**Background**
A research group runs lifeboat evacuation trials in an indoor wave basin. It needs a radio-controlled, free-running 1:13 lifeboat model and the twin-falls davit station that launches it, so that swing-out, lowering, release and getaway can be repeated in measured waves. Two rigs are wanted a year.

**Goals**
- The totally enclosed boat measures 770 x 285 mm at scale. Its lifting points are 690 mm apart, and its propeller runs in a nozzle that steers 35° each way.
- Ready to run, it weighs at most 6 kg, including 1.5 kg of instruments and ballast. It drives for 45 minutes on a charge, without a cable.
- Each launch starts with the boat's centreline inboard of the platform's edge. It swings out until its side clears that edge by 40 mm, then goes down at least 1.8 m at up to 0.3 m/s.
- Both ends let go within 0.5 s, and only when the boat is afloat.
- Each fall's tension is recorded. The basin's cameras track six lit white balls, 25 mm across. A forward view from the helm is sent ashore.

**Constraints**
- The station hangs on the basin's concrete wall by M12 anchors, each good for 2.5 kN. Only the boat may touch the water.
- The boat's stern hangs at least 0.9 m from the wall. The station reaches out 2.4 m at most and weighs up to 150 kg with the boat.
- Each lifting point carries 27 N hanging and 135 N in a snatch.
- Nobody can reach the davits during a run. The existing winch cabinet ashore gives 24 V and 10 A.
- Loss of power must hold the boat. A latching stop sits within 0.5 m of the wall.
- Fresh water and spray, 12 to 26 °C.
- Cost aim: 20,000 euros a rig.
- The maker is a general prototype works with machining, fabrication, joinery, plastics, electronics and finishing, and has outside suppliers for castings, mouldings, gears and springs.

**Design reasoning**

### Standing over water without touching it

1. **A truss cantilevered from the wall.** Legs in the basin would disturb the waves, so the station hangs from one end. Four 50.8 mm square steel chords form a truss 315 mm deep. The estimated 128 kg has its centre about 1.24 m from the wall: 128 x 9.81 x 1.24 = 1,560 N m. Over the 260 mm between anchor rows, shared by four upper anchors, that is 1.5 kN each on average.

2. **A wooden platform.** A machined aluminium deck would use up money that the winches need. Two 18 mm plywood layers make the deck, two of 22 mm and one of 18 mm make the step under the davits, and a 38 mm pine shelf carries the winches. Steel sleeves keep the deck bolts from crushing the chords.

### Getting the boat outboard

3. **Arms that fall outward.** A motor at each arm's foot would need more than 15 N m (27 N x 0.568 m at full swing), and the two would have to keep in step. Gravity does the work instead. Each 15.88 mm aluminium arm leans on a bead on its fall and follows the rope out, so equal payout keeps the arms together. At 45° the arm's heel lands on the step.

4. **A lead sheave below the knee.** Run straight from drum to knee, the rope would pull inboard on a lever of about 410 mm. That is 10.9 N m against 9.2 outboard, and the arm would stay in. The lead sheave cuts the lever to 269 mm. The rope then gives 7.1 N m against the boat's 7.9 and the arm's 1.3, so the arm leans out by 2.1 N m.

5. **Remote locks.** The feet are out of reach, so a spring shoots a 6 mm bolt into each arm and a solenoid draws it. The stowed arm's lean of 2.1 N m, on a 44 mm lever, would press the bolt with 48 N. The solenoid pulls only 2 N, so it must not work against side load. Before the bolt moves, the winch draws the arm on to its back stop. The bolt has 1.5 mm of room all round in the arm.

### Lowering, holding and measuring

6. **Two separate winches.** One long shaft with two drums would save a motor, but would mix the two tensions. Each winch therefore rides on its own roller table, held back by a 200 N load cell. A cell at the boat's end would add mass and need a cable. The rope leaves the drum 36° to 44° below horizontal, so the cell feels 0.72 to 0.81 of the tension. In a snatch with the arms out, at 39°, that is 105 N.

7. **Drive.** The rope force peaks at an estimated 61 N as the arm nears its stop. On a 44.5 mm radius that is 2.7 N m, against 3.8 rated. A snatch gives 135 x 0.0445 = 6 N m, against the gearmotor's 8 peak and the coupling's 9. At 80 rpm the rope would run at 0.37 m/s, so the cabinet's speed command is capped at 64 rpm, which gives 0.3. Swing and drop take 2,340 mm, or 8.4 turns. A power-off brake holds the drum.

### Letting go at both ends

8. **One servo, two hooks.** Two servos could leave the boat hanging by one end. One servo amidships pulls both hooks through rods; 70° at 350°/s takes 0.2 s. Each hook's throat is undercut by 20°, so to open under load it must lift the boat 1.8 mm. Springs keep the hooks shut.

9. **Afloat means three wet pins of four.** Pins at bow, stern and both sides feed a board that blocks the release order until three are wet. But they sit 38 mm above the keel, where the hull floats only about a quarter of the boat, so the falls may still carry the rest. They must move up to near the waterline, at about 70 mm. Loss of radio stops the motor and leaves the hooks shut.

### A dry boat that opens

10. **Formed ABS shells.** Glass laminate would be stiffer, but needs moulds taken from the plugs and hours of laying-up. Sheet formed over the plugs themselves suits two boats a year and the cost aim. The wall is 2.2 mm.

11. **A gunwale joint with fixed squeeze.** Twenty M3 screws enter an aluminium nut ring. Spacers hold the flanges 2.05 mm apart, so the 3 mm foam is squeezed by a third whatever the sheet's thickness. ABS and aluminium differ by 0.36 mm over 385 mm and 14 K, and drilling takes 0.2; the holes let each screw float 0.6 mm.

12. **Printed nylon inside.** Frames, skeg, stern block and hook wells follow the shells' curves, which would be slow to mill for two sets. Steel ballast, 1.4 kg, is bolted low on a bonded keelson.

### Driving and steering

13. **Direct drive.** The motor turns the shaft through a bellows coupling. At 25 mN m and 5,000 rpm the shaft takes 13 W from a 20 W motor. The 40 mm propeller has 1 mm of clearance in its nozzle.

14. **A nozzle borne on both sides.** A stock above and a pintle below carry it, so a knock doesn't bend the stock alone. A servo turns it through a one-to-one linkage.

### Power, leads and bought parts

15. **Two 7.2 V packs.** One feeds motor and servos, the other the interlock and instruments, so a stalled motor can't blank the interlock. The canopy's wiring parts at one plug.

16. **Station leads** run along the gantry to the stop box. Two motors at 4 A, brakes at 0.3 A and locks at 0.2 A take 9 A.

17. **Bought:** gearmotors, tables, load cells, bearings, couplings, solenoids, switches, servos, radio, batteries, bellows and rope.

### Making

- Gantry: sawn tube, welded, then painted.
- Platform: routed plywood and sawn pine, varnished.
- Arms: laser-cut outline, then milled rope channels. Feet: milled.
- Winches: sawn or laser-cut plate and bar, milled motor plates, turned drums, axles and housings.
- Shells: vacuum-formed with their flanges, routed, painted.
- Hooks and cheeks: laser-cut stainless steel, with reamed holes.
- Windows and marker globes: printed resin.

### Assembly and service

1. Weld, paint and anchor the gantry; build the platform on it.
2. Fit rail, feet, arms, locks and limit switches.
3. Assemble each drum with its axle and housing on the bench, fit it to its bed, and then plug in the gearmotor.
4. Bond nut ring, skeg, keelson, frames and tubes into the hull.
5. Fit steering and motor, and line both up in their slots. Add ballast, tray and electronics.
6. Fit out the canopy, plug it in and screw it down.
7. Reeve the falls, proof-load, and try interlock, locks and stop.

For service, twenty screws free the canopy. Charging and data sockets work with the boat shut.

### Check against the brief

- Boat size and lifting points: met, 770 x 285 mm and 690 mm.
- Steering 35° each way: met by geometry, with equal levers and about 2 mm left between nozzle and skeg.
- Boat's mass: met on estimate, 5.4 kg of 6, with its 1.5 kg payload.
- Running time: 3.3 Ah / 3 A = 66 minutes against 45 for the motor alone, and the servos draw on the same pack; to be tested.
- Start and swing: met. The centreline starts 72 mm inboard, and the boat's side ends 54 mm clear, against 40.
- Drop and speed: met, 2.1 m against 1.8, and up to 0.3 m/s, with the speed command capped at 64 rpm.
- Release: 0.2 s by servo speed; timing and interlock to be tested in waves, once the pins are raised.
- Tension, markers and view: all fitted; accuracy and visibility to be tested.
- Anchors: 1.5 kN on average, or 1.8 in a snatch on both falls, against 2.5; the two sides share unevenly, so the worst anchor in a snatch is to be worked out with the arms out, and tested. Only the boat touches still water; after release the rope ends hang about 120 mm above it, so higher waves can wet them. For trials in such waves, the launch procedure therefore has the operator hoist both empty falls on seeing both rings free, since the load cells can't tell a free ring from a slack one; whether that is quick enough to keep the ends dry is to be tested.
- Stern to wall: met, 1.08 m against 0.9. Reach: met, about 2.12 m of 2.4 over the hanging leads. Mass: met on estimate, 128 kg of 150.
- Snatch: winch drive (6 N m of 8) and load cell (105 N of 200) have margin; hooks, rope ends and brake to be proof-loaded.
- Supply: met, 9 A of 10. Holding without power: to be tested; the brake must be ordered for at least a snatch's 6 N m at the drum. Stop: met, 0.2 m from the wall, within 0.5.
- Water and temperature: the flange float covers 14 K; sealing to be tested. Gearmotors, tables, load cells, lead plugs and the stop station are listed without sealing, so spray-proof ones or covers must be specified.
- Cost: not costed; parts and hours are still to be summed. Wooden platform, formed shells, gravity arms and standard servos serve it.

Weak spots that stay open:
- The stowed arm leans out by only 2.1 N m, so dirt in pivot or sheaves could hold it; if trials show that, the lead sheave must go lower.
- Each load cell sits behind three sheaves and reads their friction too; its factor also shifts with the arm's angle. Both are to be calibrated.
- Opening the hooks under load would take an estimated 0.45 to 0.6 N m, above the servo's rated 0.3 but within its 0.9 peak; if that slows release past 0.5 s, a stronger servo is needed.

design.py (build123d, millimetres) builds the pieces and their assembly, and ends with product, the parts list, where each made piece names the folder of its shop programs. Its other words: bodies: what moves as one, the first standing still; joins: how the copies of a body hold; joints: a tree, each at 0 in the pose drawn; after: joints that move first; holds_by: the pair that keeps a setting, or hand, or load; stops: copies that meet at the end of a range; loops: pins that close a linkage; couples: gears, screws, belts and cables; followers: pushed along until they touch; springs: their two ends; cables: drawn only; order: each copy with the way it comes from, and how far; show: about six seconds of the product at work; stands: false if it is held, hung or bolted down; mounted: what a wall, door or bench holds; comes_out: pulls right out; slings: cloth or cord fast to two bodies; bends: pressed aside as the other moves; edge: stands at a table's edge; in_place: wound, tied or threaded where it sits; yearly: how many are made in a year; spec: the ratings, loads, sizes and flows of such a product; drives: what moves each axis; tools: tool points with their payload. Part 1 of 4:

FILE: design.py
"""Free-running 1:13 lifeboat model on its twin-falls davit station. X points outboard, Y toward the bow, Z up."""
import functools
import math
from bisect import bisect

from build123d import *


UP, DOWN, OUT, IN, FORE, AFT = (0, 0, 1), (0, 0, -1), (1, 0, 0), (-1, 0, 0), (0, 1, 0), (0, -1, 0)
ON_FLOOR = (Align.CENTER, Align.CENTER, Align.MIN)
PITCH = {2: 0.4, 2.5: 0.45, 3: 0.5, 4: 0.7, 5: 0.8, 6: 1.0, 8: 1.25, 10: 1.5, 12: 1.0}  # M12 is the fine one
CLEAR = {2.5: 2.9, 3: 3.4, 4: 4.5, 5: 5.5, 6: 6.6, 8: 9, 10: 11}
TAP_DRILL = {2: 1.6, 3: 2.5, 4: 3.3, 5: 4.2, 6: 5, 8: 6.8, 10: 8.5, 12: 11}
WOOD_D, WOOD_PILOT, WOOD_CLEAR = 5, 3.5, 5.2
DOWEL_GRIP, PRINT_PLAY, EDGE_BREAK = 0.02, 0.3, 0.3

# ---- Gantry: a welded truss of square tube
TUBE, TUBE_WALL, TUBE_R = 50.8, 2.3, 4
GANTRY_H, GANTRY_END = 315, 1215
CHORD_CHAMFER = 0.5
SHORE_Y = -835
GANTRY_START = SHORE_Y - 40
POST_Y, CROSS_Y = ((SHORE_Y, 130, 1095), (SHORE_Y, 246, 1180)), (SHORE_Y, 190, 1180)
CHORD_X = (-27, -603)
CHORD_Z = (TUBE / 2, GANTRY_H - TUBE / 2)
POST_L, CROSS_L = GANTRY_H - 2 * TUBE, CHORD_X[0] - CHORD_X[1] - TUBE
BRACE, BRACE_WALL, BRACE_R, BRACE_TOE, BRACE_ANGLE, BRACE_Z, LONG_BRACE_Z = 28.575, 2.3, 3, 3, 12, 114, 70
SLEEVE_D, SLEEVE_WALL, SLEEVE_HOLE, SLEEVE_CHAMFER = 12.7, 1.6, 12.8, 15.5
STOP_BOX_Y, STOP_BOX_SCREWS, RIVET_NUT_D, RIVET_NUT_HEAD, RIVET_NUT_L = -680, (-55, 55), 6, 7, 10
WALL_PLATE_W, WALL_PLATE_H, WALL_PLATE_T = 127, 375, 7.938
WALL_BOLTS, WALL_BOLT_HOLE = [(x, z) for x in (-45, 45) for z in (90, 350)], 13.5  # for M12 anchors in the basin's wall

# ---- Woodwork
DECK_L, DECK_W, DECK_PLY = 1220, 630, 18
DECK_TOP = GANTRY_H + 2 * DECK_PLY
STEP_X, STEP_PLY, STEP_TOP_PLY = -170, 22, 18
STEP_TOP = DECK_TOP + 2 * STEP_PLY + STEP_TOP_PLY
PLANK_W, PLANK_T, END_PLY, UPRIGHT_PLY, SHELF_TOP = 200, 38, 18, 25, 804
PLANK_X = -DECK_W + PLANK_W / 2
SILL_L, SHELF_L = DECK_L - 2 * (END_PLY + UPRIGHT_PLY), DECK_L - 2 * END_PLY
END_H, UPRIGHT_H = SHELF_TOP - STEP_TOP, SHELF_TOP - PLANK_T - STEP_TOP
END_SCREW_X = (-50, 50)
OUTER_BOLT = (CHORD_X[0], 1150)
INNER_BOLTS = [(CHORD_X[1], y) for y in (200, 655)]
LAYER_BOLT = (-134, 852)
BOLT_WELL_D = 40
STEP_SCREWS = [*((x, y) for x in (-215, -335) for y in (40, DECK_L / 2, DECK_L - 40)), (-224, 164), (-321, 903)]
SILL_SCREWS = [(-491, DECK_L / 2 - 380), (-576, 683), (-491, DECK_L / 2 + 380)]

# ---- Davit
MID_Y, HOOK_Y = 586, 345
FALL_Y = (MID_Y - HOOK_Y, MID_Y + HOOK_Y)
RAIL_X, RAIL_W, RAIL_T, RAIL_L = -390, 69.85, 7.938, 790
RAIL_SCREW_X, RAIL_SCREW_Y = (-22, 22), (-380, -270, 0, 270, 380)
PIVOT_X, PIVOT_Z, PIVOT_D, LUFF = -372, 500, 8, 45
FOOT_T, FOOT_GAP, FOOT_CORNER = 31.75, 16.3, 8
FOOT_BASE, FOOT_FORK, FOOT_TOP = STEP_TOP + RAIL_T - PIVOT_Z, -38, 61
FOOT_OUTLINE = [(-46, FOOT_BASE), (16, FOOT_BASE), (16, FOOT_FORK), (9, FOOT_TOP), (-23, FOOT_TOP), (-46, FOOT_FORK)]
FOOT_SCREWS = [(x, y) for x in (-36, 6) for y in (-8, 8)]
LOCK_AT, LOCK_D, LOCK_HOLE, LOCK_TRAVEL, LOCK_L = (-6, 44), 6, 9, 8, 40
SOLENOID_D, SOLENOID_L, SOLENOID_FLATS, SOLENOID_THREAD, SOLENOID_NOSE = 25, 48, 22, 12, 7.5
LIMIT_X, LIMIT_BODY, LIMIT_W, LIMIT_H, LIMIT_SCREW_Y = -7, (-9, 21), 35, 14, (-12.5, 12.5)
LIMIT_PLUNGER_D, LIMIT_STROKE, LIMIT_SLOT = 5, 1.5, 3
LUG_BACK, BACK_STOP_Z, BACK_STOP_D = -16, 28, 6
BACK_STOP_AT = (LUG_BACK - BACK_STOP_D / 2, BACK_STOP_Z)
ARM_T, ARM_ROOT, KNEE, TIP = 15.88, (18, 58), (78, 408), (293, 514)
HEEL_REACH = (68, 97)
LEAD_SHEAVE, KNEE_SHEAVE, TIP_SHEAVE, SHEAVE_PIN_D = (72, 315), (88, 394), (291, 500), 4
SHEAVES = {"lead": LEAD_SHEAVE, "knee": KNEE_SHEAVE, "tip": TIP_SHEAVE}
SHEAVE_D, SHEAVE_ROOT_D, SHEAVE_W, GROOVE_W = 21, 17, 4.6, 1.6
ROPE_GUARD_R, ROPE_GUARD_ANGLES, ROPE_GUARD_D = 12, (120, 45), 2
CHANNEL_W, CHANNEL_FLOOR, FORK_FLOOR = 5, [(60, 365), (310, 508)], [(268, 516), (284, 470)]
POCKET_R, POCKET_GAP, POCKET_RISE = 62.5, 0.8, 65
POCKET_X = LEAD_SHEAVE[0] + SHEAVE_D / 2 + POCKET_GAP - POCKET_R
WIRE_D, LUFF_PAYOUT, DROP = 1, 240, 2100
FALL_X = PIVOT_X + TIP_SHEAVE[0] + (SHEAVE_ROOT_D + WIRE_D) / 2
FALL_TOP, BEAD_Z, BEAD_D, BEAD_L, FERRULE_D, FERRULE_L = PIVOT_Z + TIP_SHEAVE[1], 969, 12, 14, 8, 24
BAR_W, BAR_T, BAR_FROM, BAR_TO, BAR_SCREW_X = 50.8, 6.35, -560, -162, (-540, -495, -450)
BAR_Y = (MID_Y - 154, MID_Y + 154)
PAD_L, PAD_WALL, PAD_END = 48, 2, 4

# ---- Winch: sizes along Y are from the middle of its drum, positive toward midships
WINCH_X, WINCH_W, TABLE_Y = -490, 104, 70
SOLE_W, SOLE_T, SOLE_FROM, SOLE_TO = 76.2, 6.35, -212, 56
SOLE_SCREWS = [(x, y) for x in (-36, 36) for y in (-26, 26)]
TABLE_W, TABLE_H, TABLE_BASE_T = 70, 25, 7
TABLE_SCREWS = [(x, y) for x in (-22, 22) for y in (-20, 20)]
BED_SCREWS = [(x, y) for x in (-40, 40) for y in (-27, 27)]
BED_T, BED_Z = 7.94, SHELF_TOP + SOLE_T + TABLE_H
RISER_L, RISER_W, RISER_H, RISER_SCREW_X = 127, 38.1, 47.625, (-25, 25)
PILLOW_H, PILLOW_BOLT_X, PILLOW_FOOT_T, PILLOW_SCREW_Y = 30.2, (-47.5, 47.5), 14, 15.5  # UCP203
SHIM_T = 1  # peeled to suit
DRUM_Z = BED_Z + BED_T + RISER_H + SHIM_T + PILLOW_H
PLATE_Y, PLATE_T, PLATE_H, PLATE_SCREW_X, PILOT_D = -81, 9.5, 122, (-38, 0, 38), 38
MOTOR_SCREWS = [(x, z) for x in (-24, 24) for z in (-24, 24)]
GEAR_FLANGE, GEAR_FLANGE_T, GEAR_SHAFT_D, GEAR_SHAFT_L, GEAR_CAN_D = 62, 8, 12, 25, 48
GEARMOTOR_L, BRAKE_L, ENCODER_L, BOOT_D, BOOT_H = 104, 18, 10, 15, 6
JAW_D, JAW_HUB_L, JAW_GAP, JAW_PLAY, JAW_ANGLE = 25, 11, 12, 1, 45  # jaw coupling size 12
JAW_FROM = PLATE_Y + GEAR_SHAFT_L - JAW_HUB_L
JAW_TO = JAW_FROM + 2 * JAW_HUB_L + JAW_GAP
KEY_W, KEY_L, KEY_FLOOR, KEYWAY_TO = 4, 10, 3.5, 7.8  # DIN 6885
HOUSING_D, HOUSING_TO, HOUSING_SCREW_X = 84, -39, (-36, 36)
HOUSING_BORE, SPIGOT_L, NOSE_D, RECESS_D = 29, 4, 44, 48
BEARING_Y, BEARING_BORE, BEARING_D, BEARING_W = -30, 15, 32, 9  # 6002, with C3 clearance for its two pressed rings
AXLE_FROM, AXLE_TO, AXLE_D, DRUM_BORE = JAW_TO - JAW_HUB_L, 90, 16.97, 17
AXLE_COLLAR_D, RELIEF_D, RELIEF_W = 20, 16.5, 4
DRUM_KEY_W, DRUM_KEY_L, DRUM_KEY_Y, DRUM_KEY_FLOOR, DRUM_KEYWAY_TO = 5, 20, 38, 5.5, 10.8  # DIN 6885
DRUM_D, DRUM_FLANGE_D, DRUM_HALF, DRUM_FLANGE_T, HUB_D, HUB_END, HUB_SCREW_Y, ANCHOR_Y = 88, 100, 37, 4, 36, 50, 43.5, -20
PRESSER_W, PRESSER_H, PRESSER_T, PRESSER_Y = 20, 24, 9, -5
GUARD_W, GUARD_T, GUARD_H, GUARD_REACH, GUARD_R, GUARD_SCREW_Y = 64, 1.9, 126, 24, 3, (-24, 24)
CELL_Z, CELL_L, POST_X, POST_W, POST_H, POST_SCREW_X, TIE_L = 868, 51, -189, 38.1, 80, (-10, 10), 80

# ---- Boat: its own origin lies on the keel line, amidships
BOAT_AT = (FALL_X, MID_Y, 588)
LENGTH, BEAM, WALL = 770, 285, 2.2
SHEER_Z, SHEER_RISE = 123, 15
SHEER_R = ((LENGTH / 2) ** 2 + SHEER_RISE ** 2) / (2 * SHEER_RISE)
# Waterlines: height, aft end, fore end, half beam, fullness aft, fullness forward
HULL_ROWS = [(146, -375, 376, 132, 2.5, 2.5), (120, -372, 371, 130.5, 2.5, 2.45), (90, -368, 359, 126, 2.4, 2.35), (67, -365, 342, 117, 2.25, 2.25),
             (57, -358, 332, 110, 2.1, 2.2), (45, -300, 316, 96, 2, 2.15), (26, -228, 280, 62, 2, 2.1), (6, -170, 215, 20, 2.4, 2.4)]
CANOPY_ROWS = [(z, -end, end, half, n, n) for z, end, half, n in
               [(116, 375, 131, 2.5), (145, 372, 128.5, 2.5), (172, 365, 122, 2.6), (195, 346, 110, 2.65), (214, 307, 90, 2.65), (227, 250, 58, 2.7), (232, 190, 22, 2.7)]]
CUPOLA_ROWS = [(196, -300, -160, 66, 2, 2), (238, -293, -174, 56, 2, 2), (260, -280, -188, 44, 2, 2), (273, -260, -208, 26, 2, 2), (278, -242, -226, 8, 2, 2)]
CUPOLA_Y, CUPOLA_BLEND, BLEND_SINK = -234, 7, 0.2
FLOOR_Z, CEILING_Z = HULL_ROWS[-1][0] + WALL, CANOPY_ROWS[-1][0] - WALL
# The gunwale's outlines lie so far inside the band's outer face
FLANGE_IN, SCREW_IN, RING_IN, GASKET_IN, FLANGE_R = 2, 6, 9, 13, 2
GASKET_T, RING_T, FLANGE_SCREWS = 3, 3.42, 20
FLANGE_HOLE, LIMITER_D, LIMITER_BORE, LIMITER_L, BOND_LINE = 4.2, 7, 4.3, 2, 0.05
GASKET_GAP = LIMITER_L + BOND_LINE
SKEG_W, SKEG_AFT, SKEG_FORE, TONGUE_Y, TONGUE_L, TONGUE_TOP = 12, -326, -20, -222, 52, 38
SADDLE_W, SADDLE_L, SADDLE_T = 30, 70, 1.6
DRAIN_Y, DRAIN_HOLE, DRAIN_D, DRAIN_T = 180, 8, 12, 1.5
FRAME_Y, FRAME_T, FRAME_TOP, TRAY_Z, TRAY_T = (-136, 45, 205), 10, 108, 54, 6
FRAME_OPEN, FRAME_INSERT_X = ((78, 106), (86, 114), (64, 100)), (62, 11, 48)
LIMBERS, LIMBER_R = ((20, 4), (46, 12), (26, 8)), 3  # width, and height above the floor
TRAY_HALF, TRAY_NOSE, TRAY_TAPER_Y, TRAY_NOTCH = 75, 60, 110, (29, -82)
KEELSON_W, KEELSON_T, KEELSON_L = 25.4, 6.35, 228
BALLAST_W, BALLAST_T, BALLAST_L, BALLAST_Y, STUD_Y = 34.925, 12.7, 100, (-61, 61), (-35, 35)
PACK_X, PACK_W, PACK_L, PACK_H, CRADLE_WALL, CRADLE_GRIP, CRADLE_SCREWS = (-47, 47), 46, 134, 24, 2.5, 12, [(-15, 8), (15, 8)]
BOARD_Y, BOARD_W, BOARD_L, BOARD_T, SPACER_H = 128, 84, 64, 1.6, 8
BOARD_HOLES = [(x, y) for x in (-37, 37) for y in (-27, 27)]
BOARD_SOCKETS = {"supply": (-25, -26), "loom": (0, -26), "logger": (25, -26), "water": (36, 0), "receiver": (0, 26)}
WATER_PIN_Z, WATER_PIN_D = 38, 4

# ---- Propeller drive and steering
SHAFT_Z, SHAFT_D, BUSH_BORE, STOCK_Y, HELM = 24, 4, 4.1, -348, 35
NOZZLE_D, NOZZLE_BORE, NOZZLE_L = 47, 42, 25
PROP_D, PROP_PITCH, BLADES, BLADE_L, BLADE_T, BLADE_LAND, PROP_HUB_D, PROP_FORE, PROP_AFT = 40, 42, 4, 6, 1.4, 0.4, 12.5, 10, 10
SHAFT_AFT, SHAFT_FORE, SHAFT_THREAD, SHAFT_CHAMFER, SHAFT_FLAT_L, FLAT_DEPTH = STOCK_Y - PROP_AFT, -141, 24, 0.4, 19, 0.4
PIPE_D, PIPE_WALL, BUSH_D, BUSH_L, BUSH_FLANGE_D, BUSH_FLANGE_T = 7.938, 0.9, 6.05, 25, 7.8, 1.5
PIPE_HOLE, PIPE_RELIEF, PIPE_LAND = 8.3, 9, 20
NUT_T, THRUST_T, THRUST_D, END_PLAY = 2, 1, 8, 0.1
STERN_TUBE_AFT, STERN_TUBE_FORE, PORT_Y = STOCK_Y + PROP_FORE + NUT_T + THRUST_T + END_PLAY + BUSH_FLANGE_T, -163, -191
PORT_D, PORT_H, PORT_SPIGOT_D, PORT_SPIGOT_L, PORT_THREAD = 6, 14, 3.9, 1.4, 7
COLLAR_Y, COLLAR_D, COLLAR_L = STERN_TUBE_FORE + BUSH_FLANGE_T + END_PLAY + THRUST_T, 10, 7
COUPLING_Y, COUPLING_D, COUPLING_L, COUPLING_SCREW = -140, 13, 20, 6
MOTOR_Y, MOTOR_D, MOTOR_L, MOTOR_SHAFT_D, MOTOR_SCREW_X = -124, 28, 38, 2.3, (-8, 8)  # 385 size
BRACKET_T, BRACKET_W, BRACKET_R, BRACKET_LOW, BRACKET_SCREW_X, BRACKET_SLOT = 1.9, 50, 2, 11.5, (-19, 19), 2
TRUNK_FROM = SHAFT_Z + NOZZLE_D / 2 + END_PLAY + BUSH_FLANGE_T
TRUNK_TO, TRUNK_BUSH_L, GLAND_D, GLAND_H, SEAL_D, SEAL_W = 92, 9, 11, 4, 6.5, 2
STRAP_T, STRAP_SCREW_Y, STRAP_SLOT, STRAP_SLOT_W, PINTLE_L = 2.28, (-316, -296), 2, 4, 5
STOCK_FROM, STOCK_TO, STOCK_FLAT_L = SHAFT_Z + NOZZLE_BORE / 2 + 0.3, 105, 8
TILLER_Z, TILLER_R, TILLER_HUB_W, TILLER_H, LEVER_T, LEVER_W = TRUNK_TO + GLAND_H + 0.1, 20, 13, 8, 3, 5.4
SERVO_L, SERVO_W, SERVO_H, SERVO_EAR, SERVO_EAR_T, SERVO_OFF, HORN_Z = 40, 20, 37, 27, 2.5, 10, 43  # standard size
GROMMET_W, GROMMET_L, GROMMET_H, GROMMET_Z = 6, 3, 4, 5  # where its lead comes out
SERVO_SCREWS = [(x, SERVO_OFF + y) for x in (-5, 5) for y in (-24, 24)]
STEER_Y, LINK_Z = -290, TILLER_Z + LEVER_T / 2
BLOCK_W, BLOCK_AFT, BLOCK_FORE, BLOCK_TOP = 28, -356, -251, LINK_Z - HORN_Z + SERVO_EAR
ROD_D, ROD_THREAD, CLEVIS_L, CLEVIS_GRIP, CLEVIS_W, CLEVIS_GAP = 2, 8, 13, 5, 6.2, 3.3
LOST_MOTION, LINK_H, LINK_SLOT, LINK_INSERT_D, LINK_INSERT_L = 13, 6, 2.3, 3, 4

# ---- Release gear: sizes are from the hook's pivot, Y inboard
HOOK_Z, HOOK_T, HOOK_SWING, HOOK_PIN_D, HOOK_HUB_R, THROAT_R, TAIL_R = 185, 3.04, 70, 3, 4, 9.5, 11
THROAT_BACK, THROAT_SLOPE, BILL_ANGLE, BILL_LAND, KEEPER_D, ANCHOR_PIN_Y = -15, 20, 32, 1, 2, 14
# The hook's back, from the bill over its crown to the shank: radius, and angle inboard of upright
HOOK_RAMP, HOOK_BACK = [(13, 13), (18, -8)], [(17, -23), (11.5, -45)]
CHEEK_T, CHEEK_GAP, CHEEK_FROM, CHEEK_TO, CHEEK_LOW, CHEEK_TOP = 1.52, 3.6, -10, 19, -5.5, 21
CHEEK_SLOT_FROM, CHEEK_SLOT_TO, CHEEK_SLOT_LOW = -1.2, 2.6, 4.8
CHEEK_HORN, CHEEK_FLARE = 8, 3
RING_BORE, RING_L, RING_WIRE, RING_SLACK = 8, 24, 2, 2.5
RING_SEAT = THROAT_R - RING_WIRE / 2 * (1 / math.cos(math.radians(THROAT_SLOPE)) - 1)
RING_Z = HOOK_Z + RING_SEAT + (RING_L - RING_BORE) / 2 + math.sqrt((RING_BORE / 2) ** 2 - (HOOK_T / 2) ** 2)
WELL_W, WELL_FROM, WELL_TO, WELL_R = 18, -16, 36, 3.5
WELL_BODY_W, WELL_WALL, WELL_POCKET_W, WELL_FLOOR, WELL_LEDGE, SCUPPER_D = 26, 4, 7.2, -19, 4.5, 4
ROD_SLOT_W, ROD_SLOT_H, NECK_D, NECK_L = 2.8, 7.6, 13, 6
SPRING_D, SPRING_WIRE, SPRING_COILS, SPRING_FREE = 5.8, 0.5, 19, 44
BELLOWS_D, BELLOWS_ROOT_D, BELLOWS_WALL, FOLDS, FOLD_PITCH, BELLOWS_TIP_D, BELLOWS_GRIP, TIE_W, TIE_T = 18, 12, 0.7, 8, 4, 4.4, 0.2, 2.5, 1
HANGER_T, HANGER_L, HANGER_LOW = 8, 62, -15

# ---- Canopy fittings
WINDOW_Y, WINDOW_Z, WINDOW_L, WINDOW_H, WINDOW_R, WINDOW_LAP = -153, 191, 54, 15, 3.5, 4
HOOD_W, HOOD_AFT, HOOD_FORE, HOOD_TOP, LENS_Z, LENS_D = 36, -216, -176, 277, 266, 8
CAMERA, CAMERA_L, HATCH_W, HATCH_Y, HATCH_L = 14, 16, 20, -196, 20
GLOBE_D, GLOBE_RISE, STALK_D, STALK_WALL, SOCKET_D, SOCKET_T, SOCKET_HOLE, SOCKET_DEPTH = 25, 6, 4, 0.4, 9, 2, 6, 5
GLOBE_DEPTH, LAMP_SPACER_L = 17.5, 5
STALK_L = {"short": 16, "long": 42}
# Markers: the skin that each stands on, where, and its stalk
MARKERS = [("cupola", 0, CUPOLA_Y, "short"), ("canopy", -44, -48, "short"), ("canopy", 71, -73, "short"), ("canopy", 54, 158, "short"),
           ("cupola", -15, -245, "long"), ("canopy", 48, 316, "long")]
SHORT_STALKS, LONG_STALKS = (sum(marker[3] == stalk for marker in MARKERS) for stalk in STALK_L)
LAMP_Y, LAMP_HOLE, SENDER_Y = 37, 8, -110
SWITCH_Y, SWITCH_D, JACK_Y, JACK_D, VENT_Y, DATA_Y, PANEL_Z = 60, 16, 95, 8, 120, 145, 158
SWITCH_HOLE = 41 / 64 * 25.4  # a stock drill


def turned(point, degrees):
    """A point of a plane, turned anticlockwise about its origin."""
    c, s = math.cos(math.radians(degrees)), math.sin(math.radians(degrees))
    return point[0] * c - point[1] * s, point[0] * s + point[1] * c


def place(at, z=UP, x=None):
    return Location(Plane(origin=at, z_dir=z, x_dir=x))


def throat(angle):
    """The radius of a hook's throat, which falls toward the bill at an even slope."""
    return THROAT_R * math.exp(-math.radians(angle) * math.tan(math.radians(THROAT_SLOPE)))


HEEL = [turned((reach, STEP_TOP - PIVOT_Z), LUFF) for reach in HEEL_REACH]
# Corners of the arm about its pivot, each with its radius
ARM_OUTLINE = [(LUG_BACK, -18, 14), (24, -18, 10), (41, 6, 6), (*HEEL[0], 4), (*HEEL[1], 4), (71, 122, 20), (113, 371, 8), (306, 490, 3), (316, 507, 4),
               (*TIP, 6), (*KNEE, 5), (*ARM_ROOT, 5), (LUG_BACK, ARM_ROOT[1], 8)]
ARM_LEAN = math.atan2(KNEE[0] - ARM_ROOT[0], KNEE[1] - ARM_ROOT[1])
ROPE_GUARDS = [tuple(a + b for a, b in zip(p, turned((ROPE_GUARD_R, 0), angle))) for p, angle in zip((KNEE_SHEAVE, TIP_SHEAVE), ROPE_GUARD_ANGLES)]
TAIL_PIN = turned((0, -TAIL_R), -HOOK_SWING / 2)
KEEPER_R = throat(BILL_ANGLE) + BILL_LAND / 2
KEEPER_AT = turned((0, KEEPER_R), -BILL_ANGLE - math.degrees(math.asin(KEEPER_D / 2 / KEEPER_R)))
RELEASE_Z = HOOK_Z + TAIL_PIN[1]
RELEASE_SPAN = math.hypot(HOOK_Y, TAIL_PIN[1])
RELEASE_ROD_L, PUSHROD_L = (span - 2 * (CLEVIS_L - CLEVIS_GRIP) for span in (RELEASE_SPAN - LOST_MOTION, STEER_Y - STOCK_Y))
SPRING_L = round(WELL_TO - TAIL_PIN[0] - CLEVIS_L - 0.1, 1)
NECK_Y, BELLOWS_L = WELL_TO + WELL_WALL, 2 * NECK_L + FOLDS * FOLD_PITCH + 2
ROD_SLOPE = -TAIL_PIN[1] / HOOK_Y


# ---- Holes: each list serves the piece and its drilling
def hole(at, along, d, depth, blind=False, **more):
    return dict(at=tuple(at), along=tuple(along), d=d, depth=depth, blind=blind, **more)


def tapped(at, along, m, thread, through=False):
    return hole(at, along, TAP_DRILL[m], thread + (0 if through else math.ceil(3 * PITCH[m])), not through, tap=m, tap_depth=thread)


def sunk(at, along, m, depth):
    """For an ISO 10642 head."""
    return hole(at, along, CLEAR[m], depth, countersink=round(2.24 * m + 0.05, 1))


def reamed(at, along, d, depth):
    return hole(at, along, d, depth, ream=d)


def wood_sunk(at, along, depth):
    return hole(at, along, WOOD_CLEAR, depth, countersink=2 * WOOD_D)


def pilot(at, along, depth, blind=True):
    return hole(at, along, WOOD_PILOT, depth, blind)


def drill(holes):
    """Cuts holes, with their threads, countersinks and drill points, in the part being built."""
    cutters = []
    for h in holes:
        r, deep = h["d"] / 2, h["depth"] + (0 if h["blind"] else 0.6)
        mouth = h.get("countersink", h.get("tap", h["d"])) / 2
        side = [(mouth, 0), (r, mouth - r)] if "countersink" in h else [(mouth, h["tap_depth"]), (r, h["tap_depth"])] if "tap" in h and h["blind"] else []
        r = r if h["blind"] or "tap" not in h else mouth
        points = [(0, -0.6), (mouth, -0.6), *side, (r, deep), (0, deep + (0.6 * r if h["blind"] else 0))]
        section = Face(Wire.make_polygon([(x, 0, z) for x, z in points]))
        cutters.append(place(h["at"], h["along"]) * Solid.revolve(section, 360, Axis.Z))
    add(cutters, mode=Mode.SUBTRACT)


def lathe(points, mode=Mode.ADD):
    """Revolves an outline of (diameter, z) about Z in the part being built."""
    with BuildSketch(Plane.XZ) as section:
        Polygon(*[(d / 2, z) for d, z in points], align=None)
    face = section.sketch.face()
    add(Solid.revolve(face, 360, Axis.Z), mode=mode)


def block(x, y, z, mode=Mode.ADD):
    """A box between the given limits, in the part being built."""
    with Locations((min(x), min(y), min(z))):
        Box(abs(x[1] - x[0]), abs(y[1] - y[0]), abs(z[1] - z[0]), align=Align.MIN, mode=mode)


def rounded_outline(corners):
    """A sketch through corners (x, y, radius)."""
    with BuildSketch() as sketch:
        Polygon(*[c[:2] for c in corners], align=None)
        for x, y, r in corners:
            if r:
                fillet(sketch.vertices().sort_by_distance((x, y, 0))[0], r)
    face = sketch.sketch.face()
    return face if face.normal_at().Z > 0 else -face


def both(half):
    return -half, half


# ---- Gantry
def square_tube(length, size=TUBE, wall=TUBE_WALL, r=TUBE_R, start=0):
    with BuildPart() as part:
        with BuildSketch(Plane.XZ.offset(-start)):
            RectangleRounded(size, size, r)
            RectangleRounded(size - 2 * wall, size - 2 * wall, r - wall, mode=Mode.SUBTRACT)
        extrude(amount=-length)
    return part.part


def sleeve_holes(bolts):
    """Chamfered on both sides, for welds that are dressed flush."""
    return [hole((0, y, side * TUBE / 2), (0, 0, -side), SLEEVE_HOLE, TUBE_WALL, countersink=SLEEVE_CHAMFER) for _, y in bolts for side in (-1, 1)]


OUTER_CHORD_HOLES = sleeve_holes([OUTER_BOLT])
INNER_CHORD_HOLES = [*sleeve_holes(INNER_BOLTS),
                     *(hole((0, STOP_BOX_Y + y, TUBE / 2), DOWN, RIVET_NUT_D, TUBE_WALL, countersink=RIVET_NUT_HEAD) for y in STOP_BOX_SCREWS)]


def make_bottom_chord():
    """Its open end is chamfered inside and out; the wall plate closes the other."""
    with BuildPart() as part:
        add(square_tube(GANTRY_END - GANTRY_START, start=GANTRY_START))
        chamfer(part.edges().group_by(Axis.Y)[-1], CHORD_CHAMFER)
    return part.part


def make_outer_chord():
    with BuildPart() as part:
        add(make_bottom_chord())
        drill(OUTER_CHORD_HOLES)
    return part.part


def make_inner_chord():
    with BuildPart() as part:
        add(make_bottom_chord())
        drill(INNER_CHORD_HOLES)
    return part.part


def make_chord_sleeve():
    """It keeps a deck bolt from crushing the chord."""
    return pipe(SLEEVE_D, SLEEVE_WALL, TUBE)


WALL_PLATE_HOLES = [hole((*p, WALL_PLATE_T), DOWN, WALL_BOLT_HOLE, WALL_PLATE_T) for p in WALL_BOLTS]


def make_wall_plate():
    """It closes the chords of one side; each of its upper anchors is pulled with 1.5 kN."""
    return board(both(WALL_PLATE_W / 2), (0, WALL_PLATE_H), WALL_PLATE_T, WALL_PLATE_HOLES)


def make_post():
    return square_tube(POST_L)


def make_cross_tube():
    return square_tube(CROSS_L)


def brace_length(foot_z):
    return (GANTRY_H - TUBE - foot_z) / math.sin(math.radians(BRACE_ANGLE)) + (BRACE / 2 - BRACE_TOE) / math.tan(math.radians(BRACE_ANGLE))


def brace(foot_z):
    """Its foot is mitred to the post, and its head is ground to lie under the top chord."""
    with BuildPart() as part:
        add(square_tube(brace_length(foot_z) + BRACE, BRACE, BRACE_WALL, BRACE_R, -BRACE))
        upright = (0, *turned((0, 1), -BRACE_ANGLE))
        split(bisect_by=Plane((0, 0, 0), z_dir=(0, *turned((1, 0), -BRACE_ANGLE))), keep=Keep.TOP)
        split(bisect_by=Plane(Vector(upright) * (GANTRY_H - TUBE - foot_z), z_dir=upright), keep=Keep.BOTTOM)
    return part.part


def make_brace():
    return brace(BRACE_Z)


def make_long_brace():
    return brace(LONG_BRACE_Z)


# ---- Woodwork
def board(x, y, thick, holes):
    with BuildPart() as part:
        block(x, y, (0, thick))
        drill(holes)
    return part.part


RAIL_SCREWS = [(RAIL_X + x, MID_Y + y) for x in RAIL_SCREW_X for y in RAIL_SCREW_Y]
DECK_HOLES = [*(hole((*p, DECK_PLY), DOWN, CLEAR[8], DECK_PLY) for p in (OUTER_BOLT, *INNER_BOLTS, LAYER_BOLT)),
              *(pilot((*p, DECK_PLY), DOWN, DECK_PLY, False) for p in STEP_SCREWS)]
STEP_BOARD_HOLES, STEP_TOP_HOLES = ([*(hole((*p, t), DOWN, CLEAR[8], t) for p in INNER_BOLTS), *(pilot((*p, t), DOWN, t, False) for p in SILL_SCREWS + RAIL_SCREWS),
                                     *(wood_sunk((*p, t), DOWN, t) if top else hole((*p, t), DOWN, WOOD_CLEAR, t) for p in STEP_SCREWS)]
                                    for t, top in ((STEP_PLY, False), (STEP_TOP_PLY, True)))
END_BOARD_HOLES = [wood_sunk((x, y, END_PLY), DOWN, END_PLY) for x in END_SCREW_X for y in (PLANK_T / 2, END_H - PLANK_T / 2)]
UPRIGHT_HOLES = [hole((x, PLANK_T / 2, UPRIGHT_PLY), DOWN, WOOD_CLEAR, UPRIGHT_PLY) for x in END_SCREW_X]
TABLE_AT_Y = (FALL_Y[0] + TABLE_Y, FALL_Y[1] - TABLE_Y)
SHELF_SCREWS = [(WINCH_X + x, at + y) for at in TABLE_AT_Y for x, y in SOLE_SCREWS]
BAR_SCREWS = [(x, y) for y in BAR_Y for x in BAR_SCREW_X]


def on_plank(p):
    return p[0] - PLANK_X, p[1] - DECK_L / 2, PLANK_T


def end_pilots(length):
    return [pilot((x, end * length / 2, PLANK_T / 2), (0, -end, 0), 42) for x in END_SCREW_X for end in (-1, 1)]


SILL_HOLES = [*end_pilots(SILL_L), *(wood_sunk(on_plank(p), DOWN, PLANK_T) for p in SILL_SCREWS)]
SILL_WELLS = [hole(on_plank(p), DOWN, BOLT_WELL_D, PLANK_T) for p in INNER_BOLTS]
SHELF_HOLES = [*end_pilots(SHELF_L), *(pilot(on_plank(p), DOWN, 30) for p in SHELF_SCREWS + BAR_SCREWS)]


def make_deck_board():
    return board((-DECK_W, 0), (0, DECK_L), DECK_PLY, DECK_HOLES)


def make_step_board():
    return board((-DECK_W, STEP_X), (0, DECK_L), STEP_PLY, STEP_BOARD_HOLES)


def make_step_top():
    return board((-DECK_W, STEP_X), (0, DECK_L), STEP_TOP_PLY, STEP_TOP_HOLES)


def make_end_board():
    return board(both(PLANK_W / 2), (0, END_H), END_PLY, END_BOARD_HOLES)


def make_upright():
    return board(both(PLANK_W / 2), (0, UPRIGHT_H), UPRIGHT_PLY, UPRIGHT_HOLES)


def make_sill():
    return board(both(PLANK_W / 2), both(SILL_L / 2), PLANK_T, SILL_HOLES + SILL_WELLS)


def make_shelf():
    return board(both(PLANK_W / 2), both(SHELF_L / 2), PLANK_T, SHELF_HOLES)


# ---- Davit
RAIL_HOLES = [*(wood_sunk((x, y, RAIL_T), DOWN, RAIL_T) for x in RAIL_SCREW_X for y in RAIL_SCREW_Y),
              *(sunk((PIVOT_X - RAIL_X + x, at + y, 0), UP, 6, RAIL_T) for at in both(HOOK_Y) for x, y in FOOT_SCREWS)]
FOOT_BORES = [reamed((*p, FOOT_T), DOWN, d, FOOT_T) for p, d in (((0, 0), PIVOT_D), (BACK_STOP_AT, BACK_STOP_D - DOWEL_GRIP))]
FOOT_THREADS = [*(tapped((x, FOOT_BASE, FOOT_T / 2 + y), FORE, 6, 14) for x, y in FOOT_SCREWS), *(tapped((LIMIT_X, FOOT_TOP, FOOT_T / 2 + y), AFT, 3, 7) for y in LIMIT_SCREW_Y),
                tapped((*LOCK_AT, 0), UP, SOLENOID_THREAD, (FOOT_T - FOOT_GAP) / 2, True)]
ARM_HOLES = [reamed((0, 0, ARM_T), DOWN, PIVOT_D, ARM_T), hole((*LOCK_AT, ARM_T), DOWN, LOCK_HOLE, ARM_T),
             *(reamed((*p, ARM_T), DOWN, d - DOWEL_GRIP, ARM_T) for places, d in ((SHEAVES.values(), SHEAVE_PIN_D), (ROPE_GUARDS, ROPE_GUARD_D)) for p in places)]
BAR_HOLES = [wood_sunk((x, 0, BAR_T), DOWN, BAR_T) for x in BAR_SCREW_X]


def make_rail():
    return board(both(RAIL_W / 2), both(RAIL_L / 2), RAIL_T, RAIL_HOLES)


def foot_fork():
    """The gap between the foot's cheeks, seen from outboard."""
    with BuildSketch(Plane.YZ) as gap:
        with Locations((FOOT_FORK, FOOT_T / 2)):
            RectangleRounded(130, FOOT_GAP, FOOT_CORNER, align=(Align.MIN, Align.CENTER))
    return gap.sketch


def make_foot():
    """Its fore cheek is tapped for the lock."""
    with BuildPart() as part:
        with BuildSketch():
            Polygon(*FOOT_OUTLINE, align=None)
        extrude(amount=FOOT_T)
        extrude(foot_fork(), amount=60, both=True, mode=Mode.SUBTRACT)
        drill(FOOT_BORES + FOOT_THREADS)
    return part.part


def make_arm():
    """The fall comes in under the lead sheave, rises in a pocket, and runs over the knee and tip sheaves, where pins keep it in the grooves.

    Stowed, it pulls inboard on a lever of 269 and the boat hangs 300 outboard, so the arm leans on the fall's bead with 2.1 N m and follows it out.
    The lock's hole leaves 1.5 round the bolt, or 1.9 degrees: the bolt drops in freely wherever the limit switch stops the arm, and a bolted arm can still leave that switch.
    """
    with BuildPart() as part:
        extrude(rounded_outline(ARM_OUTLINE), amount=ARM_T)
        with BuildSketch(Plane.XY.offset((ARM_T - CHANNEL_W) / 2)):
            for a, b in (CHANNEL_FLOOR, FORK_FLOOR):
                side = turned((b[0] - a[0], b[1] - a[1]), 90)
                Polygon(a, b, (b[0] + side[0], b[1] + side[1]), (a[0] + side[0], a[1] + side[1]), align=None)
            with Locations((POCKET_X, LEAD_SHEAVE[1] + POCKET_RISE / 2)):
                SlotCenterToCenter(POCKET_RISE, 2 * POCKET_R, rotation=90)
        extrude(amount=CHANNEL_W, mode=Mode.SUBTRACT)
        drill(ARM_HOLES)
    return part.part


PIVOT_HEAD_D, PIVOT_HEAD_T, PIVOT_FIT, PIVOT_SHANK, PIVOT_END = 14, 3, PIVOT_D - 0.04, FOOT_T + 0.2, 43
PIVOT_SLOT_W, PIVOT_SLOT_DEPTH = 1.6, 1.5  # for a 1.6 x 10 screwdriver to ISO 2380
PIVOT_OUTLINE = [(4.6, -PIVOT_END), (6, 0.7 - PIVOT_END), (6, -PIVOT_SHANK), (PIVOT_FIT - 0.6, -PIVOT_SHANK), (PIVOT_FIT, 0.3 - PIVOT_SHANK), (PIVOT_FIT, 0),
                 (PIVOT_HEAD_D, 0), (PIVOT_HEAD_D, PIVOT_HEAD_T - 0.5), (PIVOT_HEAD_D - 1, PIVOT_HEAD_T)]
LIMIT_TIP = ARM_ROOT[0] - LIMIT_X + (FOOT_TOP + LIMIT_H / 2 - ARM_ROOT[1]) * math.tan(ARM_LEAN) - LIMIT_PLUNGER_D / 2 / math.cos(ARM_LEAN)


def solid_of(outline):
    """The section of a turned piece without a bore."""
    return [(0, outline[0][1]), *outline, (0, outline[-1][1])]


def make_pivot_bolt():
    """The nut seats on its shoulder, so that the fork isn't drawn on to the arm. A screwdriver holds it while the nut is turned."""
    with BuildPart() as part:
        lathe(solid_of(PIVOT_OUTLINE))
        block((-PIVOT_HEAD_D, PIVOT_HEAD_D), (-PIVOT_SLOT_W / 2, PIVOT_SLOT_W / 2), (PIVOT_HEAD_T - PIVOT_SLOT_DEPTH, PIVOT_HEAD_T), Mode.SUBTRACT)
    return part.part


def make_lock_solenoid():
    """Its nose is screwed into the foot. A spring shoots its bolt, the coil draws it, and a contact closes when it is clear of the arm."""
    bore, floor = LOCK_D + 0.05, LOCK_L - SOLENOID_NOSE + 0.1
    with BuildPart() as part:
        lathe([(0, SOLENOID_L), (SOLENOID_D - 2, SOLENOID_L), (SOLENOID_D, SOLENOID_L - 1), (SOLENOID_D, 8), (SOLENOID_THREAD, 8), (SOLENOID_THREAD, 0.6 - SOLENOID_NOSE),
               (SOLENOID_THREAD - 1.2, -SOLENOID_NOSE), (0, -SOLENOID_NOSE)])
        hexagon(SOLENOID_FLATS, 0, 8)
        lathe([(0, floor), (bore, floor), (bore, -SOLENOID_NOSE), (0, -SOLENOID_NOSE)], Mode.SUBTRACT)
    return part.part


def make_lock_bolt():
    with BuildPart() as part:
        lathe(solid_of([(LOCK_D - 2, 0), (LOCK_D, 1), (LOCK_D, LOCK_L)]))
    return part.part


def make_limit_switch():
    """Its slots give 1.2 degrees of the arm each way; it is set to open half a degree before the back stop."""
    with BuildPart() as part:
        block(LIMIT_BODY, both(LIMIT_W / 2), (0, LIMIT_H))
        fillet(part.edges().filter_by(Axis.Z), 2)
        with BuildSketch():
            with Locations(*((0, y) for y in LIMIT_SCREW_Y)):
                SlotCenterToCenter(LIMIT_SLOT, CLEAR[3])
        extrude(amount=LIMIT_H, mode=Mode.SUBTRACT)
        drill([hole((LIMIT_BODY[1], 0, LIMIT_H / 2), IN, LIMIT_PLUNGER_D + 0.05, 12, True)])
    return part.part


def make_limit_plunger():
    """The back of the stowed arm presses it in by its stroke."""
    with BuildPart() as part:
        Sphere(LIMIT_PLUNGER_D / 2)
        Cylinder(LIMIT_PLUNGER_D / 2, 13, align=ON_FLOOR)
    return part.part


def make_sheave():
    with BuildPart() as part:
        Cylinder(SHEAVE_D / 2, SHEAVE_W)
        lathe([(SHEAVE_ROOT_D, -GROOVE_W / 2), (SHEAVE_D + 2, -GROOVE_W / 2), (SHEAVE_D + 2, GROOVE_W / 2), (SHEAVE_ROOT_D, GROOVE_W / 2)], Mode.SUBTRACT)
        Hole(BUSH_BORE / 2)
    return part.part


def make_steadying_bar():
    return board((BAR_FROM, BAR_TO), both(BAR_W / 2), BAR_T, BAR_HOLES)


def make_pad():
    """A cap on the end of the bar, on which the stowed boat leans."""
    with BuildPart() as part:
        block((PAD_END - PAD_L, PAD_END), both(BAR_W / 2 + PAD_WALL), (-PAD_WALL, BAR_T + PAD_WALL))
        fillet(part.edges().filter_by(Axis.X), PAD_WALL)
        block((-PAD_L, 0), both(BAR_W / 2), (0, BAR_T), Mode.SUBTRACT)
    return part.part


def make_ring():
    """A long link, which stands out of the hook's well far enough to be held."""
    with BuildSketch() as centre:
        SlotCenterToCenter(RING_L - RING_BORE, RING_BORE + RING_WIRE, rotation=90)
    path = centre.sketch.face().outer_wire()
    with BuildPart() as part:
        with BuildSketch(Plane(path @ 0, z_dir=path % 0)):
            Circle(RING_WIRE / 2)
        sweep(path=path)
    return part.part


def make_ferrule():
    with BuildPart() as part:
        lathe([(WIRE_D, 0), (FERRULE_D - 3, 0), (FERRULE_D, 2), (FERRULE_D, FERRULE_L - 2), (FERRULE_D - 3, FERRULE_L), (WIRE_D, FERRULE_L)])
    return part.part


def make_bead():
    with BuildPart() as part:
        lathe([(WIRE_D, 0), (BEAD_D / 2, 0), (BEAD_D, BEAD_D / 2), (BEAD_D, BEAD_L - 1), (BEAD_D - 2, BEAD_L), (WIRE_D, BEAD_L)])
    return part.part


# ---- Winch
SOLE_HOLES = [*(wood_sunk((*p, SOLE_T), DOWN, SOLE_T) for p in SOLE_SCREWS), *(tapped((*p, SOLE_T), DOWN, 5, SOLE_T, True) for p in TABLE_SCREWS),
              *(sunk((POST_X + x, 0, 0), UP, 6, SOLE_T) for x in POST_SCREW_X)]
BED_HOLES = [*(hole((x, TABLE_Y + y, BED_T), DOWN, CLEAR[5], BED_T) for x, y in BED_SCREWS), *(sunk((x, TABLE_Y, 0), UP, 6, BED_T) for x in RISER_SCREW_X),
             *(sunk((x, PLATE_Y + PLATE_T / 2, 0), UP, 4, BED_T) for x in PLATE_SCREW_X),
             *(tapped((side * WINCH_W / 2, y, BED_T / 2), (-side, 0, 0), 3, 8) for side in (-1, 1) for y in GUARD_SCREW_Y)]
BED_FROM, BED_TO = PLATE_Y - 2, TABLE_Y + TABLE_W / 2
RISER_HOLES = [*(tapped((x, 0, RISER_H), DOWN, 10, 17) for x in PILLOW_BOLT_X), *(tapped((x, 0, 0), UP, 6, 14) for x in RISER_SCREW_X),
               tapped((-RISER_L / 2, 0, CELL_Z - BED_Z - BED_T - 6), OUT, 6, 14)]
TIE_Z = BED_Z + BED_T + RISER_HOLES[-1]["at"][2]
PLATE_FOOT = BED_Z + BED_T - DRUM_Z
PLATE_HOLES = [*(hole((*p, PLATE_T), DOWN, CLEAR[5], PLATE_T) for p in MOTOR_SCREWS), *(sunk((x, 0, PLATE_T), DOWN, 4, PLATE_T) for x in HOUSING_SCREW_X)]
PLATE_THREADS = [tapped((x, PLATE_FOOT, PLATE_T / 2), FORE, 4, 10) for x in PLATE_SCREW_X]
HOUSING_FROM, NOSE_TO = PLATE_Y + PLATE_T, BEARING_Y + BEARING_W
HOUSING_HOLES = [*(tapped((*p, HOUSING_FROM), UP, 5, 15) for p in MOTOR_SCREWS), *(tapped((x, 0, HOUSING_FROM), UP, 4, 13) for x in HOUSING_SCREW_X)]
JAW_HOLES = [hole((0, -JAW_D / 2, JAW_HUB_L / 2), FORE, 4, JAW_D / 2 - KEYWAY_TO)]
DRUM_HOLES = [tapped((0, -HUB_D / 2, HUB_SCREW_Y), FORE, 5, HUB_D / 2 - DRUM_KEYWAY_TO + 0.5, True), tapped((0, -DRUM_D / 2, ANCHOR_Y), FORE, 4, 10)]
GUARD_HOLES = [hole((-GUARD_T, y, BED_T / 2), OUT, CLEAR[3], GUARD_T) for y in GUARD_SCREW_Y]
CELL_POST_HOLES = [*(tapped((x, 0, 0), UP, 6, 12) for x in POST_SCREW_X), hole((-POST_W / 2, 0, TIE_Z - SHELF_TOP - SOLE_T), OUT, CLEAR[6], POST_W)]


def make_sole_plate():
    return board((SOLE_FROM, SOLE_TO), both(SOLE_W / 2), SOLE_T, SOLE_HOLES)


def make_winch_bed():
    return board(both(WINCH_W / 2), (BED_FROM, BED_TO), BED_T, BED_HOLES)


def make_riser():
    return board(both(RISER_L / 2), both(RISER_W / 2), RISER_H, RISER_HOLES)


def make_pillow_shim():
    """Its leaves are peeled off until the pillow block stands level with the bearing in the housing."""
    return board(both(RISER_L / 2), both(RISER_W / 2), SHIM_T, [hole((x, 0, SHIM_T), DOWN, CLEAR[10], SHIM_T) for x in PILLOW_BOLT_X])


def make_cell_post():
    return board(both(POST_W / 2), both(POST_W / 2), POST_H, CELL_POST_HOLES)


def make_motor_plate():
    with BuildPart() as part:
        block(both(WINCH_W / 2), (PLATE_FOOT, PLATE_FOOT + PLATE_H), (0, PLATE_T))
        Hole(PILOT_D / 2)
        drill(PLATE_HOLES + PLATE_THREADS)
    return part.part

SPIGOT_D, SPIGOT_FROM, DRUM_INNER = PILOT_D - 0.04, HOUSING_FROM - SPIGOT_L, DRUM_HALF - DRUM_FLANGE_T
HOUSING_OUTLINE = [(SPIGOT_D - 1, SPIGOT_FROM), (SPIGOT_D, SPIGOT_FROM + 0.5), (SPIGOT_D, HOUSING_FROM), (HOUSING_D - 1, HOUSING_FROM), (HOUSING_D, HOUSING_FROM + 0.5),
                   (HOUSING_D, HOUSING_TO - 1), (HOUSING_D - 2, HOUSING_TO), (NOSE_D, HOUSING_TO), (NOSE_D, NOSE_TO - 1), (NOSE_D - 2, NOSE_TO)]
SEAT_D, AXLE_SEAT_D, STUB_D = BEARING_D - 0.02, BEARING_BORE + 0.01, GEAR_SHAFT_D - 0.02  # N7, m5, g6
HOUSING_SEAT = [(SEAT_D + 1, NOSE_TO), (SEAT_D, NOSE_TO - 0.5), (SEAT_D, BEARING_Y), (HOUSING_BORE, BEARING_Y)]
RECESS_TO = NOSE_TO + 2
AXLE_OUTLINE = [(STUB_D - 1, AXLE_FROM), (STUB_D, AXLE_FROM + 0.5), (STUB_D, JAW_TO), (AXLE_SEAT_D - 1, JAW_TO), (AXLE_SEAT_D, JAW_TO + 0.5), (AXLE_SEAT_D, NOSE_TO),
                (AXLE_COLLAR_D, NOSE_TO), (AXLE_COLLAR_D, RECESS_TO), (RELIEF_D, RECESS_TO), (RELIEF_D, RECESS_TO + RELIEF_W), (AXLE_D, RECESS_TO + RELIEF_W), (AXLE_D, AXLE_TO - 1), (AXLE_D - 2, AXLE_TO)]
DRUM_OUTLINE = [(HUB_D - 1, HUB_END), (HUB_D, HUB_END - 0.5), (HUB_D, DRUM_HALF), (DRUM_FLANGE_D - 1, DRUM_HALF), (DRUM_FLANGE_D, DRUM_HALF - 0.5), (DRUM_FLANGE_D, DRUM_INNER),
                (DRUM_D, DRUM_INNER), (DRUM_D, -DRUM_INNER), (DRUM_FLANGE_D, -DRUM_INNER), (DRUM_FLANGE_D, 0.5 - DRUM_HALF), (DRUM_FLANGE_D - 1, -DRUM_HALF)]
DRUM_RECESS = [(RECESS_D, -DRUM_HALF), (RECESS_D, RECESS_TO), (DRUM_BORE + 1, RECESS_TO), (DRUM_BORE, RECESS_TO + 0.5)]


def make_bearing_housing():
    """It covers the coupling, and its nose holds the bearing inside the drum."""
    with BuildPart() as part:
        lathe([(HOUSING_BORE, SPIGOT_FROM), *HOUSING_OUTLINE, *HOUSING_SEAT])
        drill(HOUSING_HOLES)
    return part.part


def keyway(end):
    """The floor of a keyway that is open to the end of a shaft, on the side of -Y."""
    with BuildSketch(Plane.XZ.offset(KEY_FLOOR)) as slot:
        with Locations((0, end)):
            SlotCenterToCenter(2 * JAW_HUB_L, KEY_W, rotation=90)
    return slot.sketch


def drum_keyseat():
    with BuildSketch(Plane.XZ.offset(DRUM_KEY_FLOOR)) as slot:
        with Locations((0, DRUM_KEY_Y)):
            SlotOverall(DRUM_KEY_L, DRUM_KEY_W, rotation=90)
    return slot.sketch


def make_drum_axle():
    """The bearing stops on one side of its collar, and the drum on the other."""
    with BuildPart() as part:
        lathe(solid_of(AXLE_OUTLINE))
        extrude(keyway(AXLE_FROM), amount=GEAR_SHAFT_D, mode=Mode.SUBTRACT)
        extrude(drum_keyseat(), amount=DRUM_KEY_W, mode=Mode.SUBTRACT)
    return part.part


def make_drum_key():
    """A snatch of 6 N m presses it into the hub with 24 MPa."""
    with BuildPart() as part:
        extrude(drum_keyseat(), amount=DRUM_KEY_W)
    return part.part


def make_drum():
    """It slides over the key up to the axle's collar, and a set screw on the key keeps it there."""
    with BuildPart() as part:
        lathe([*DRUM_OUTLINE, *DRUM_RECESS, (DRUM_BORE, HUB_END)])
        block(both(DRUM_KEY_W / 2), (-DRUM_KEYWAY_TO, 0), (RECESS_TO, HUB_END), Mode.SUBTRACT)
        drill(DRUM_HOLES)
    return part.part


def jaws(angles, inner):
    """Sectors of the jaw coupling."""
    with BuildSketch() as sketch:
        for angle in angles:
            Polygon((0, 0), *(turned((JAW_D, 0), angle + side) for side in both(JAW_ANGLE / 2)), align=None)
        Circle(JAW_D / 2, mode=Mode.INTERSECT)
        Circle(inner, mode=Mode.SUBTRACT)
    return sketch.sketch


def make_jaw_hub():
    with BuildPart() as part:
        add(pipe(JAW_D, (JAW_D - GEAR_SHAFT_D) / 2, JAW_HUB_L))
        extrude(Plane.XY.offset(JAW_HUB_L) * jaws((JAW_ANGLE, JAW_ANGLE + 180), KEYWAY_TO), amount=JAW_GAP - JAW_PLAY, dir=UP)
        block(both(KEY_W / 2), (-KEYWAY_TO, 0), (0, JAW_HUB_L), Mode.SUBTRACT)
        drill(JAW_HOLES)
    return part.part


def make_spider():
    with BuildPart() as part:
        Cylinder(KEYWAY_TO - 0.3, JAW_GAP, align=ON_FLOOR)
        extrude(Plane.XY.offset(JAW_PLAY) * jaws(range(0, 360, 90), KEY_W), amount=JAW_GAP - 2 * JAW_PLAY, dir=UP)
    return part.part


def make_key():
    with BuildPart() as part:
        block(both(KEY_W / 2), (-KEY_FLOOR - KEY_W, -KEY_FLOOR), both(KEY_L / 2))
    return part.part


def make_presser():
    """It lies on the turns of the fall, and keeps them on the drum when the boat floats."""
    with BuildPart() as part:
        with BuildSketch():
            RectangleRounded(PRESSER_W, PRESSER_H, 2)
        extrude(amount=PRESSER_T)
    return part.part


def angle_section(leg, reach, thick, r):
    """A sheet bent square: it rises along Y at x < 0 and turns toward +X with its underside at the leg's height."""
    return rounded_outline([(0, 0, 0), (0, leg, r), (reach, leg, 0), (reach, leg + thick, 0), (-thick, leg + thick, r + thick), (-thick, 0, 0)])


def make_drum_guard():
    with BuildPart() as part:
        extrude(Plane.XZ * angle_section(GUARD_H, GUARD_REACH, GUARD_T, GUARD_R), amount=GUARD_W / 2, both=True)
        drill(GUARD_HOLES)
    return part.part


def make_table_base():
    with BuildPart() as part:
        block(both(WINCH_W / 2), both(TABLE_W / 2), (0, TABLE_BASE_T))
        block(both(WINCH_W / 2), both(12), (0, 16))
        drill([hole((*p, TABLE_BASE_T), DOWN, CLEAR[5], TABLE_BASE_T) for p in TABLE_SCREWS])
    return part.part


def make_table_slide():
    with BuildPart() as part:
        block(both(WINCH_W / 2), both(TABLE_W / 2), (TABLE_BASE_T + 0.5, TABLE_H))
        block(both(WINCH_W), both(12), (0, 16), Mode.SUBTRACT)
        drill([*(hole((*p, TABLE_H), DOWN, 10, TABLE_H) for p in TABLE_SCREWS), *(hole((*p, TABLE_H), DOWN, 5, 11, True) for p in BED_SCREWS)])
    return part.part


def make_load_cell():
    with BuildPart() as part:
        block((0, CELL_L), both(9.5), (-19, 32))
        block((15, 18), both(10), (-9, 33), Mode.SUBTRACT)
        block((CELL_L - 18, CELL_L - 15), both(10), (-20, 22), Mode.SUBTRACT)
        drill([hole((0, 0, 0), OUT, 6, 15), hole((CELL_L, 0, 0), IN, 6, 15)])
    return part.part


def make_pillow_block():
    with BuildPart() as part:
        Cylinder(30, 24)
        fillet(part.edges().filter_by(GeomType.CIRCLE), 3)
        with BuildSketch():
            Polygon((-36, PILLOW_H - PILLOW_FOOT_T), (-26, -12), (26, -12), (36, PILLOW_H - PILLOW_FOOT_T), align=None)
        extrude(amount=7, both=True)
        with BuildSketch(Plane.XZ.offset(-PILLOW_H)):
            RectangleRounded(RISER_L, 38, 12)
        extrude(amount=PILLOW_FOOT_T)
        with Locations(place((0, 0, 0), (*turned((0, -1), -40), 0))):
            Cylinder(3, 42, align=ON_FLOOR)
        Cylinder(12.1, 40, mode=Mode.SUBTRACT)
        drill([hole((x, PILLOW_H - PILLOW_FOOT_T, 0), FORE, 13, PILLOW_FOOT_T) for x in PILLOW_BOLT_X])
    return part.part


def make_pillow_insert():
    with BuildPart() as part:
        lathe([(DRUM_BORE, -13), (28, -13), (28, -12.1), (24.1, -12.1), (24.1, 12.1), (28, 12.1), (28, 19), (DRUM_BORE, 19)])
        drill([hole((0, -14, PILLOW_SCREW_Y), FORE, 6, 7)])
    return part.part


def make_gearmotor():
    with BuildPart() as part:
        with BuildSketch():
            RectangleRounded(GEAR_FLANGE, GEAR_FLANGE, 4)
            with Locations(*MOTOR_SCREWS):
                Circle(CLEAR[5] / 2, mode=Mode.SUBTRACT)
        extrude(amount=-GEAR_FLANGE_T)
        lathe([(0, 3), (SPIGOT_D, 3), (SPIGOT_D, -4), (54, -4), (54, -22), (GEAR_CAN_D - 2, -26), (GEAR_CAN_D - 2, -52), (GEAR_CAN_D, -53), (GEAR_CAN_D, -GEARMOTOR_L), (0, -GEARMOTOR_L)])
        lathe([(0, 4), (GEAR_SHAFT_D + 0.05, 4), (GEAR_SHAFT_D + 0.05, -15), (0, -15)], Mode.SUBTRACT)
    return part.part


def make_gearmotor_shaft():
    with BuildPart() as part:
        lathe([(0, -14.9), (STUB_D, -14.9), (STUB_D, GEAR_SHAFT_L - 0.5), (STUB_D - 1, GEAR_SHAFT_L), (0, GEAR_SHAFT_L)])
        extrude(keyway(GEAR_SHAFT_L), amount=GEAR_SHAFT_D, mode=Mode.SUBTRACT)
    return part.part


def make_winch_brake():
    with BuildPart() as part:
        lathe([(0, 0), (GEAR_CAN_D - 2, 0), (GEAR_CAN_D, -1), (GEAR_CAN_D, -BRAKE_L), (0, -BRAKE_L)])
        drill([hole((0, GEAR_CAN_D / 2, -BRAKE_L / 2), AFT, BOOT_D, 1)])
    return part.part


def make_winch_encoder():
    with BuildPart() as part:
        lathe([(0, 0), (GEAR_CAN_D - 1, 0), (GEAR_CAN_D - 1, 2 - ENCODER_L), (GEAR_CAN_D - 5, -ENCODER_L), (0, -ENCODER_L)])
    return part.part


def make_lead_boot():
    """A lead leaves the gearmotor through it, under the brake."""
    with BuildPart() as part:
        lathe([(0, 0), (BOOT_D, 0), (BOOT_D, BOOT_H - 2), (BOOT_D - 6, BOOT_H), (0, BOOT_H)])
    return part.part


def make_fall_coil():
    with BuildPart() as part:
        lathe([(DRUM_D, ANCHOR_Y + 5), (DRUM_D + 2 * WIRE_D, ANCHOR_Y + 5), (DRUM_D + 2 * WIRE_D, 0), (DRUM_D, 0)])
    return part.part
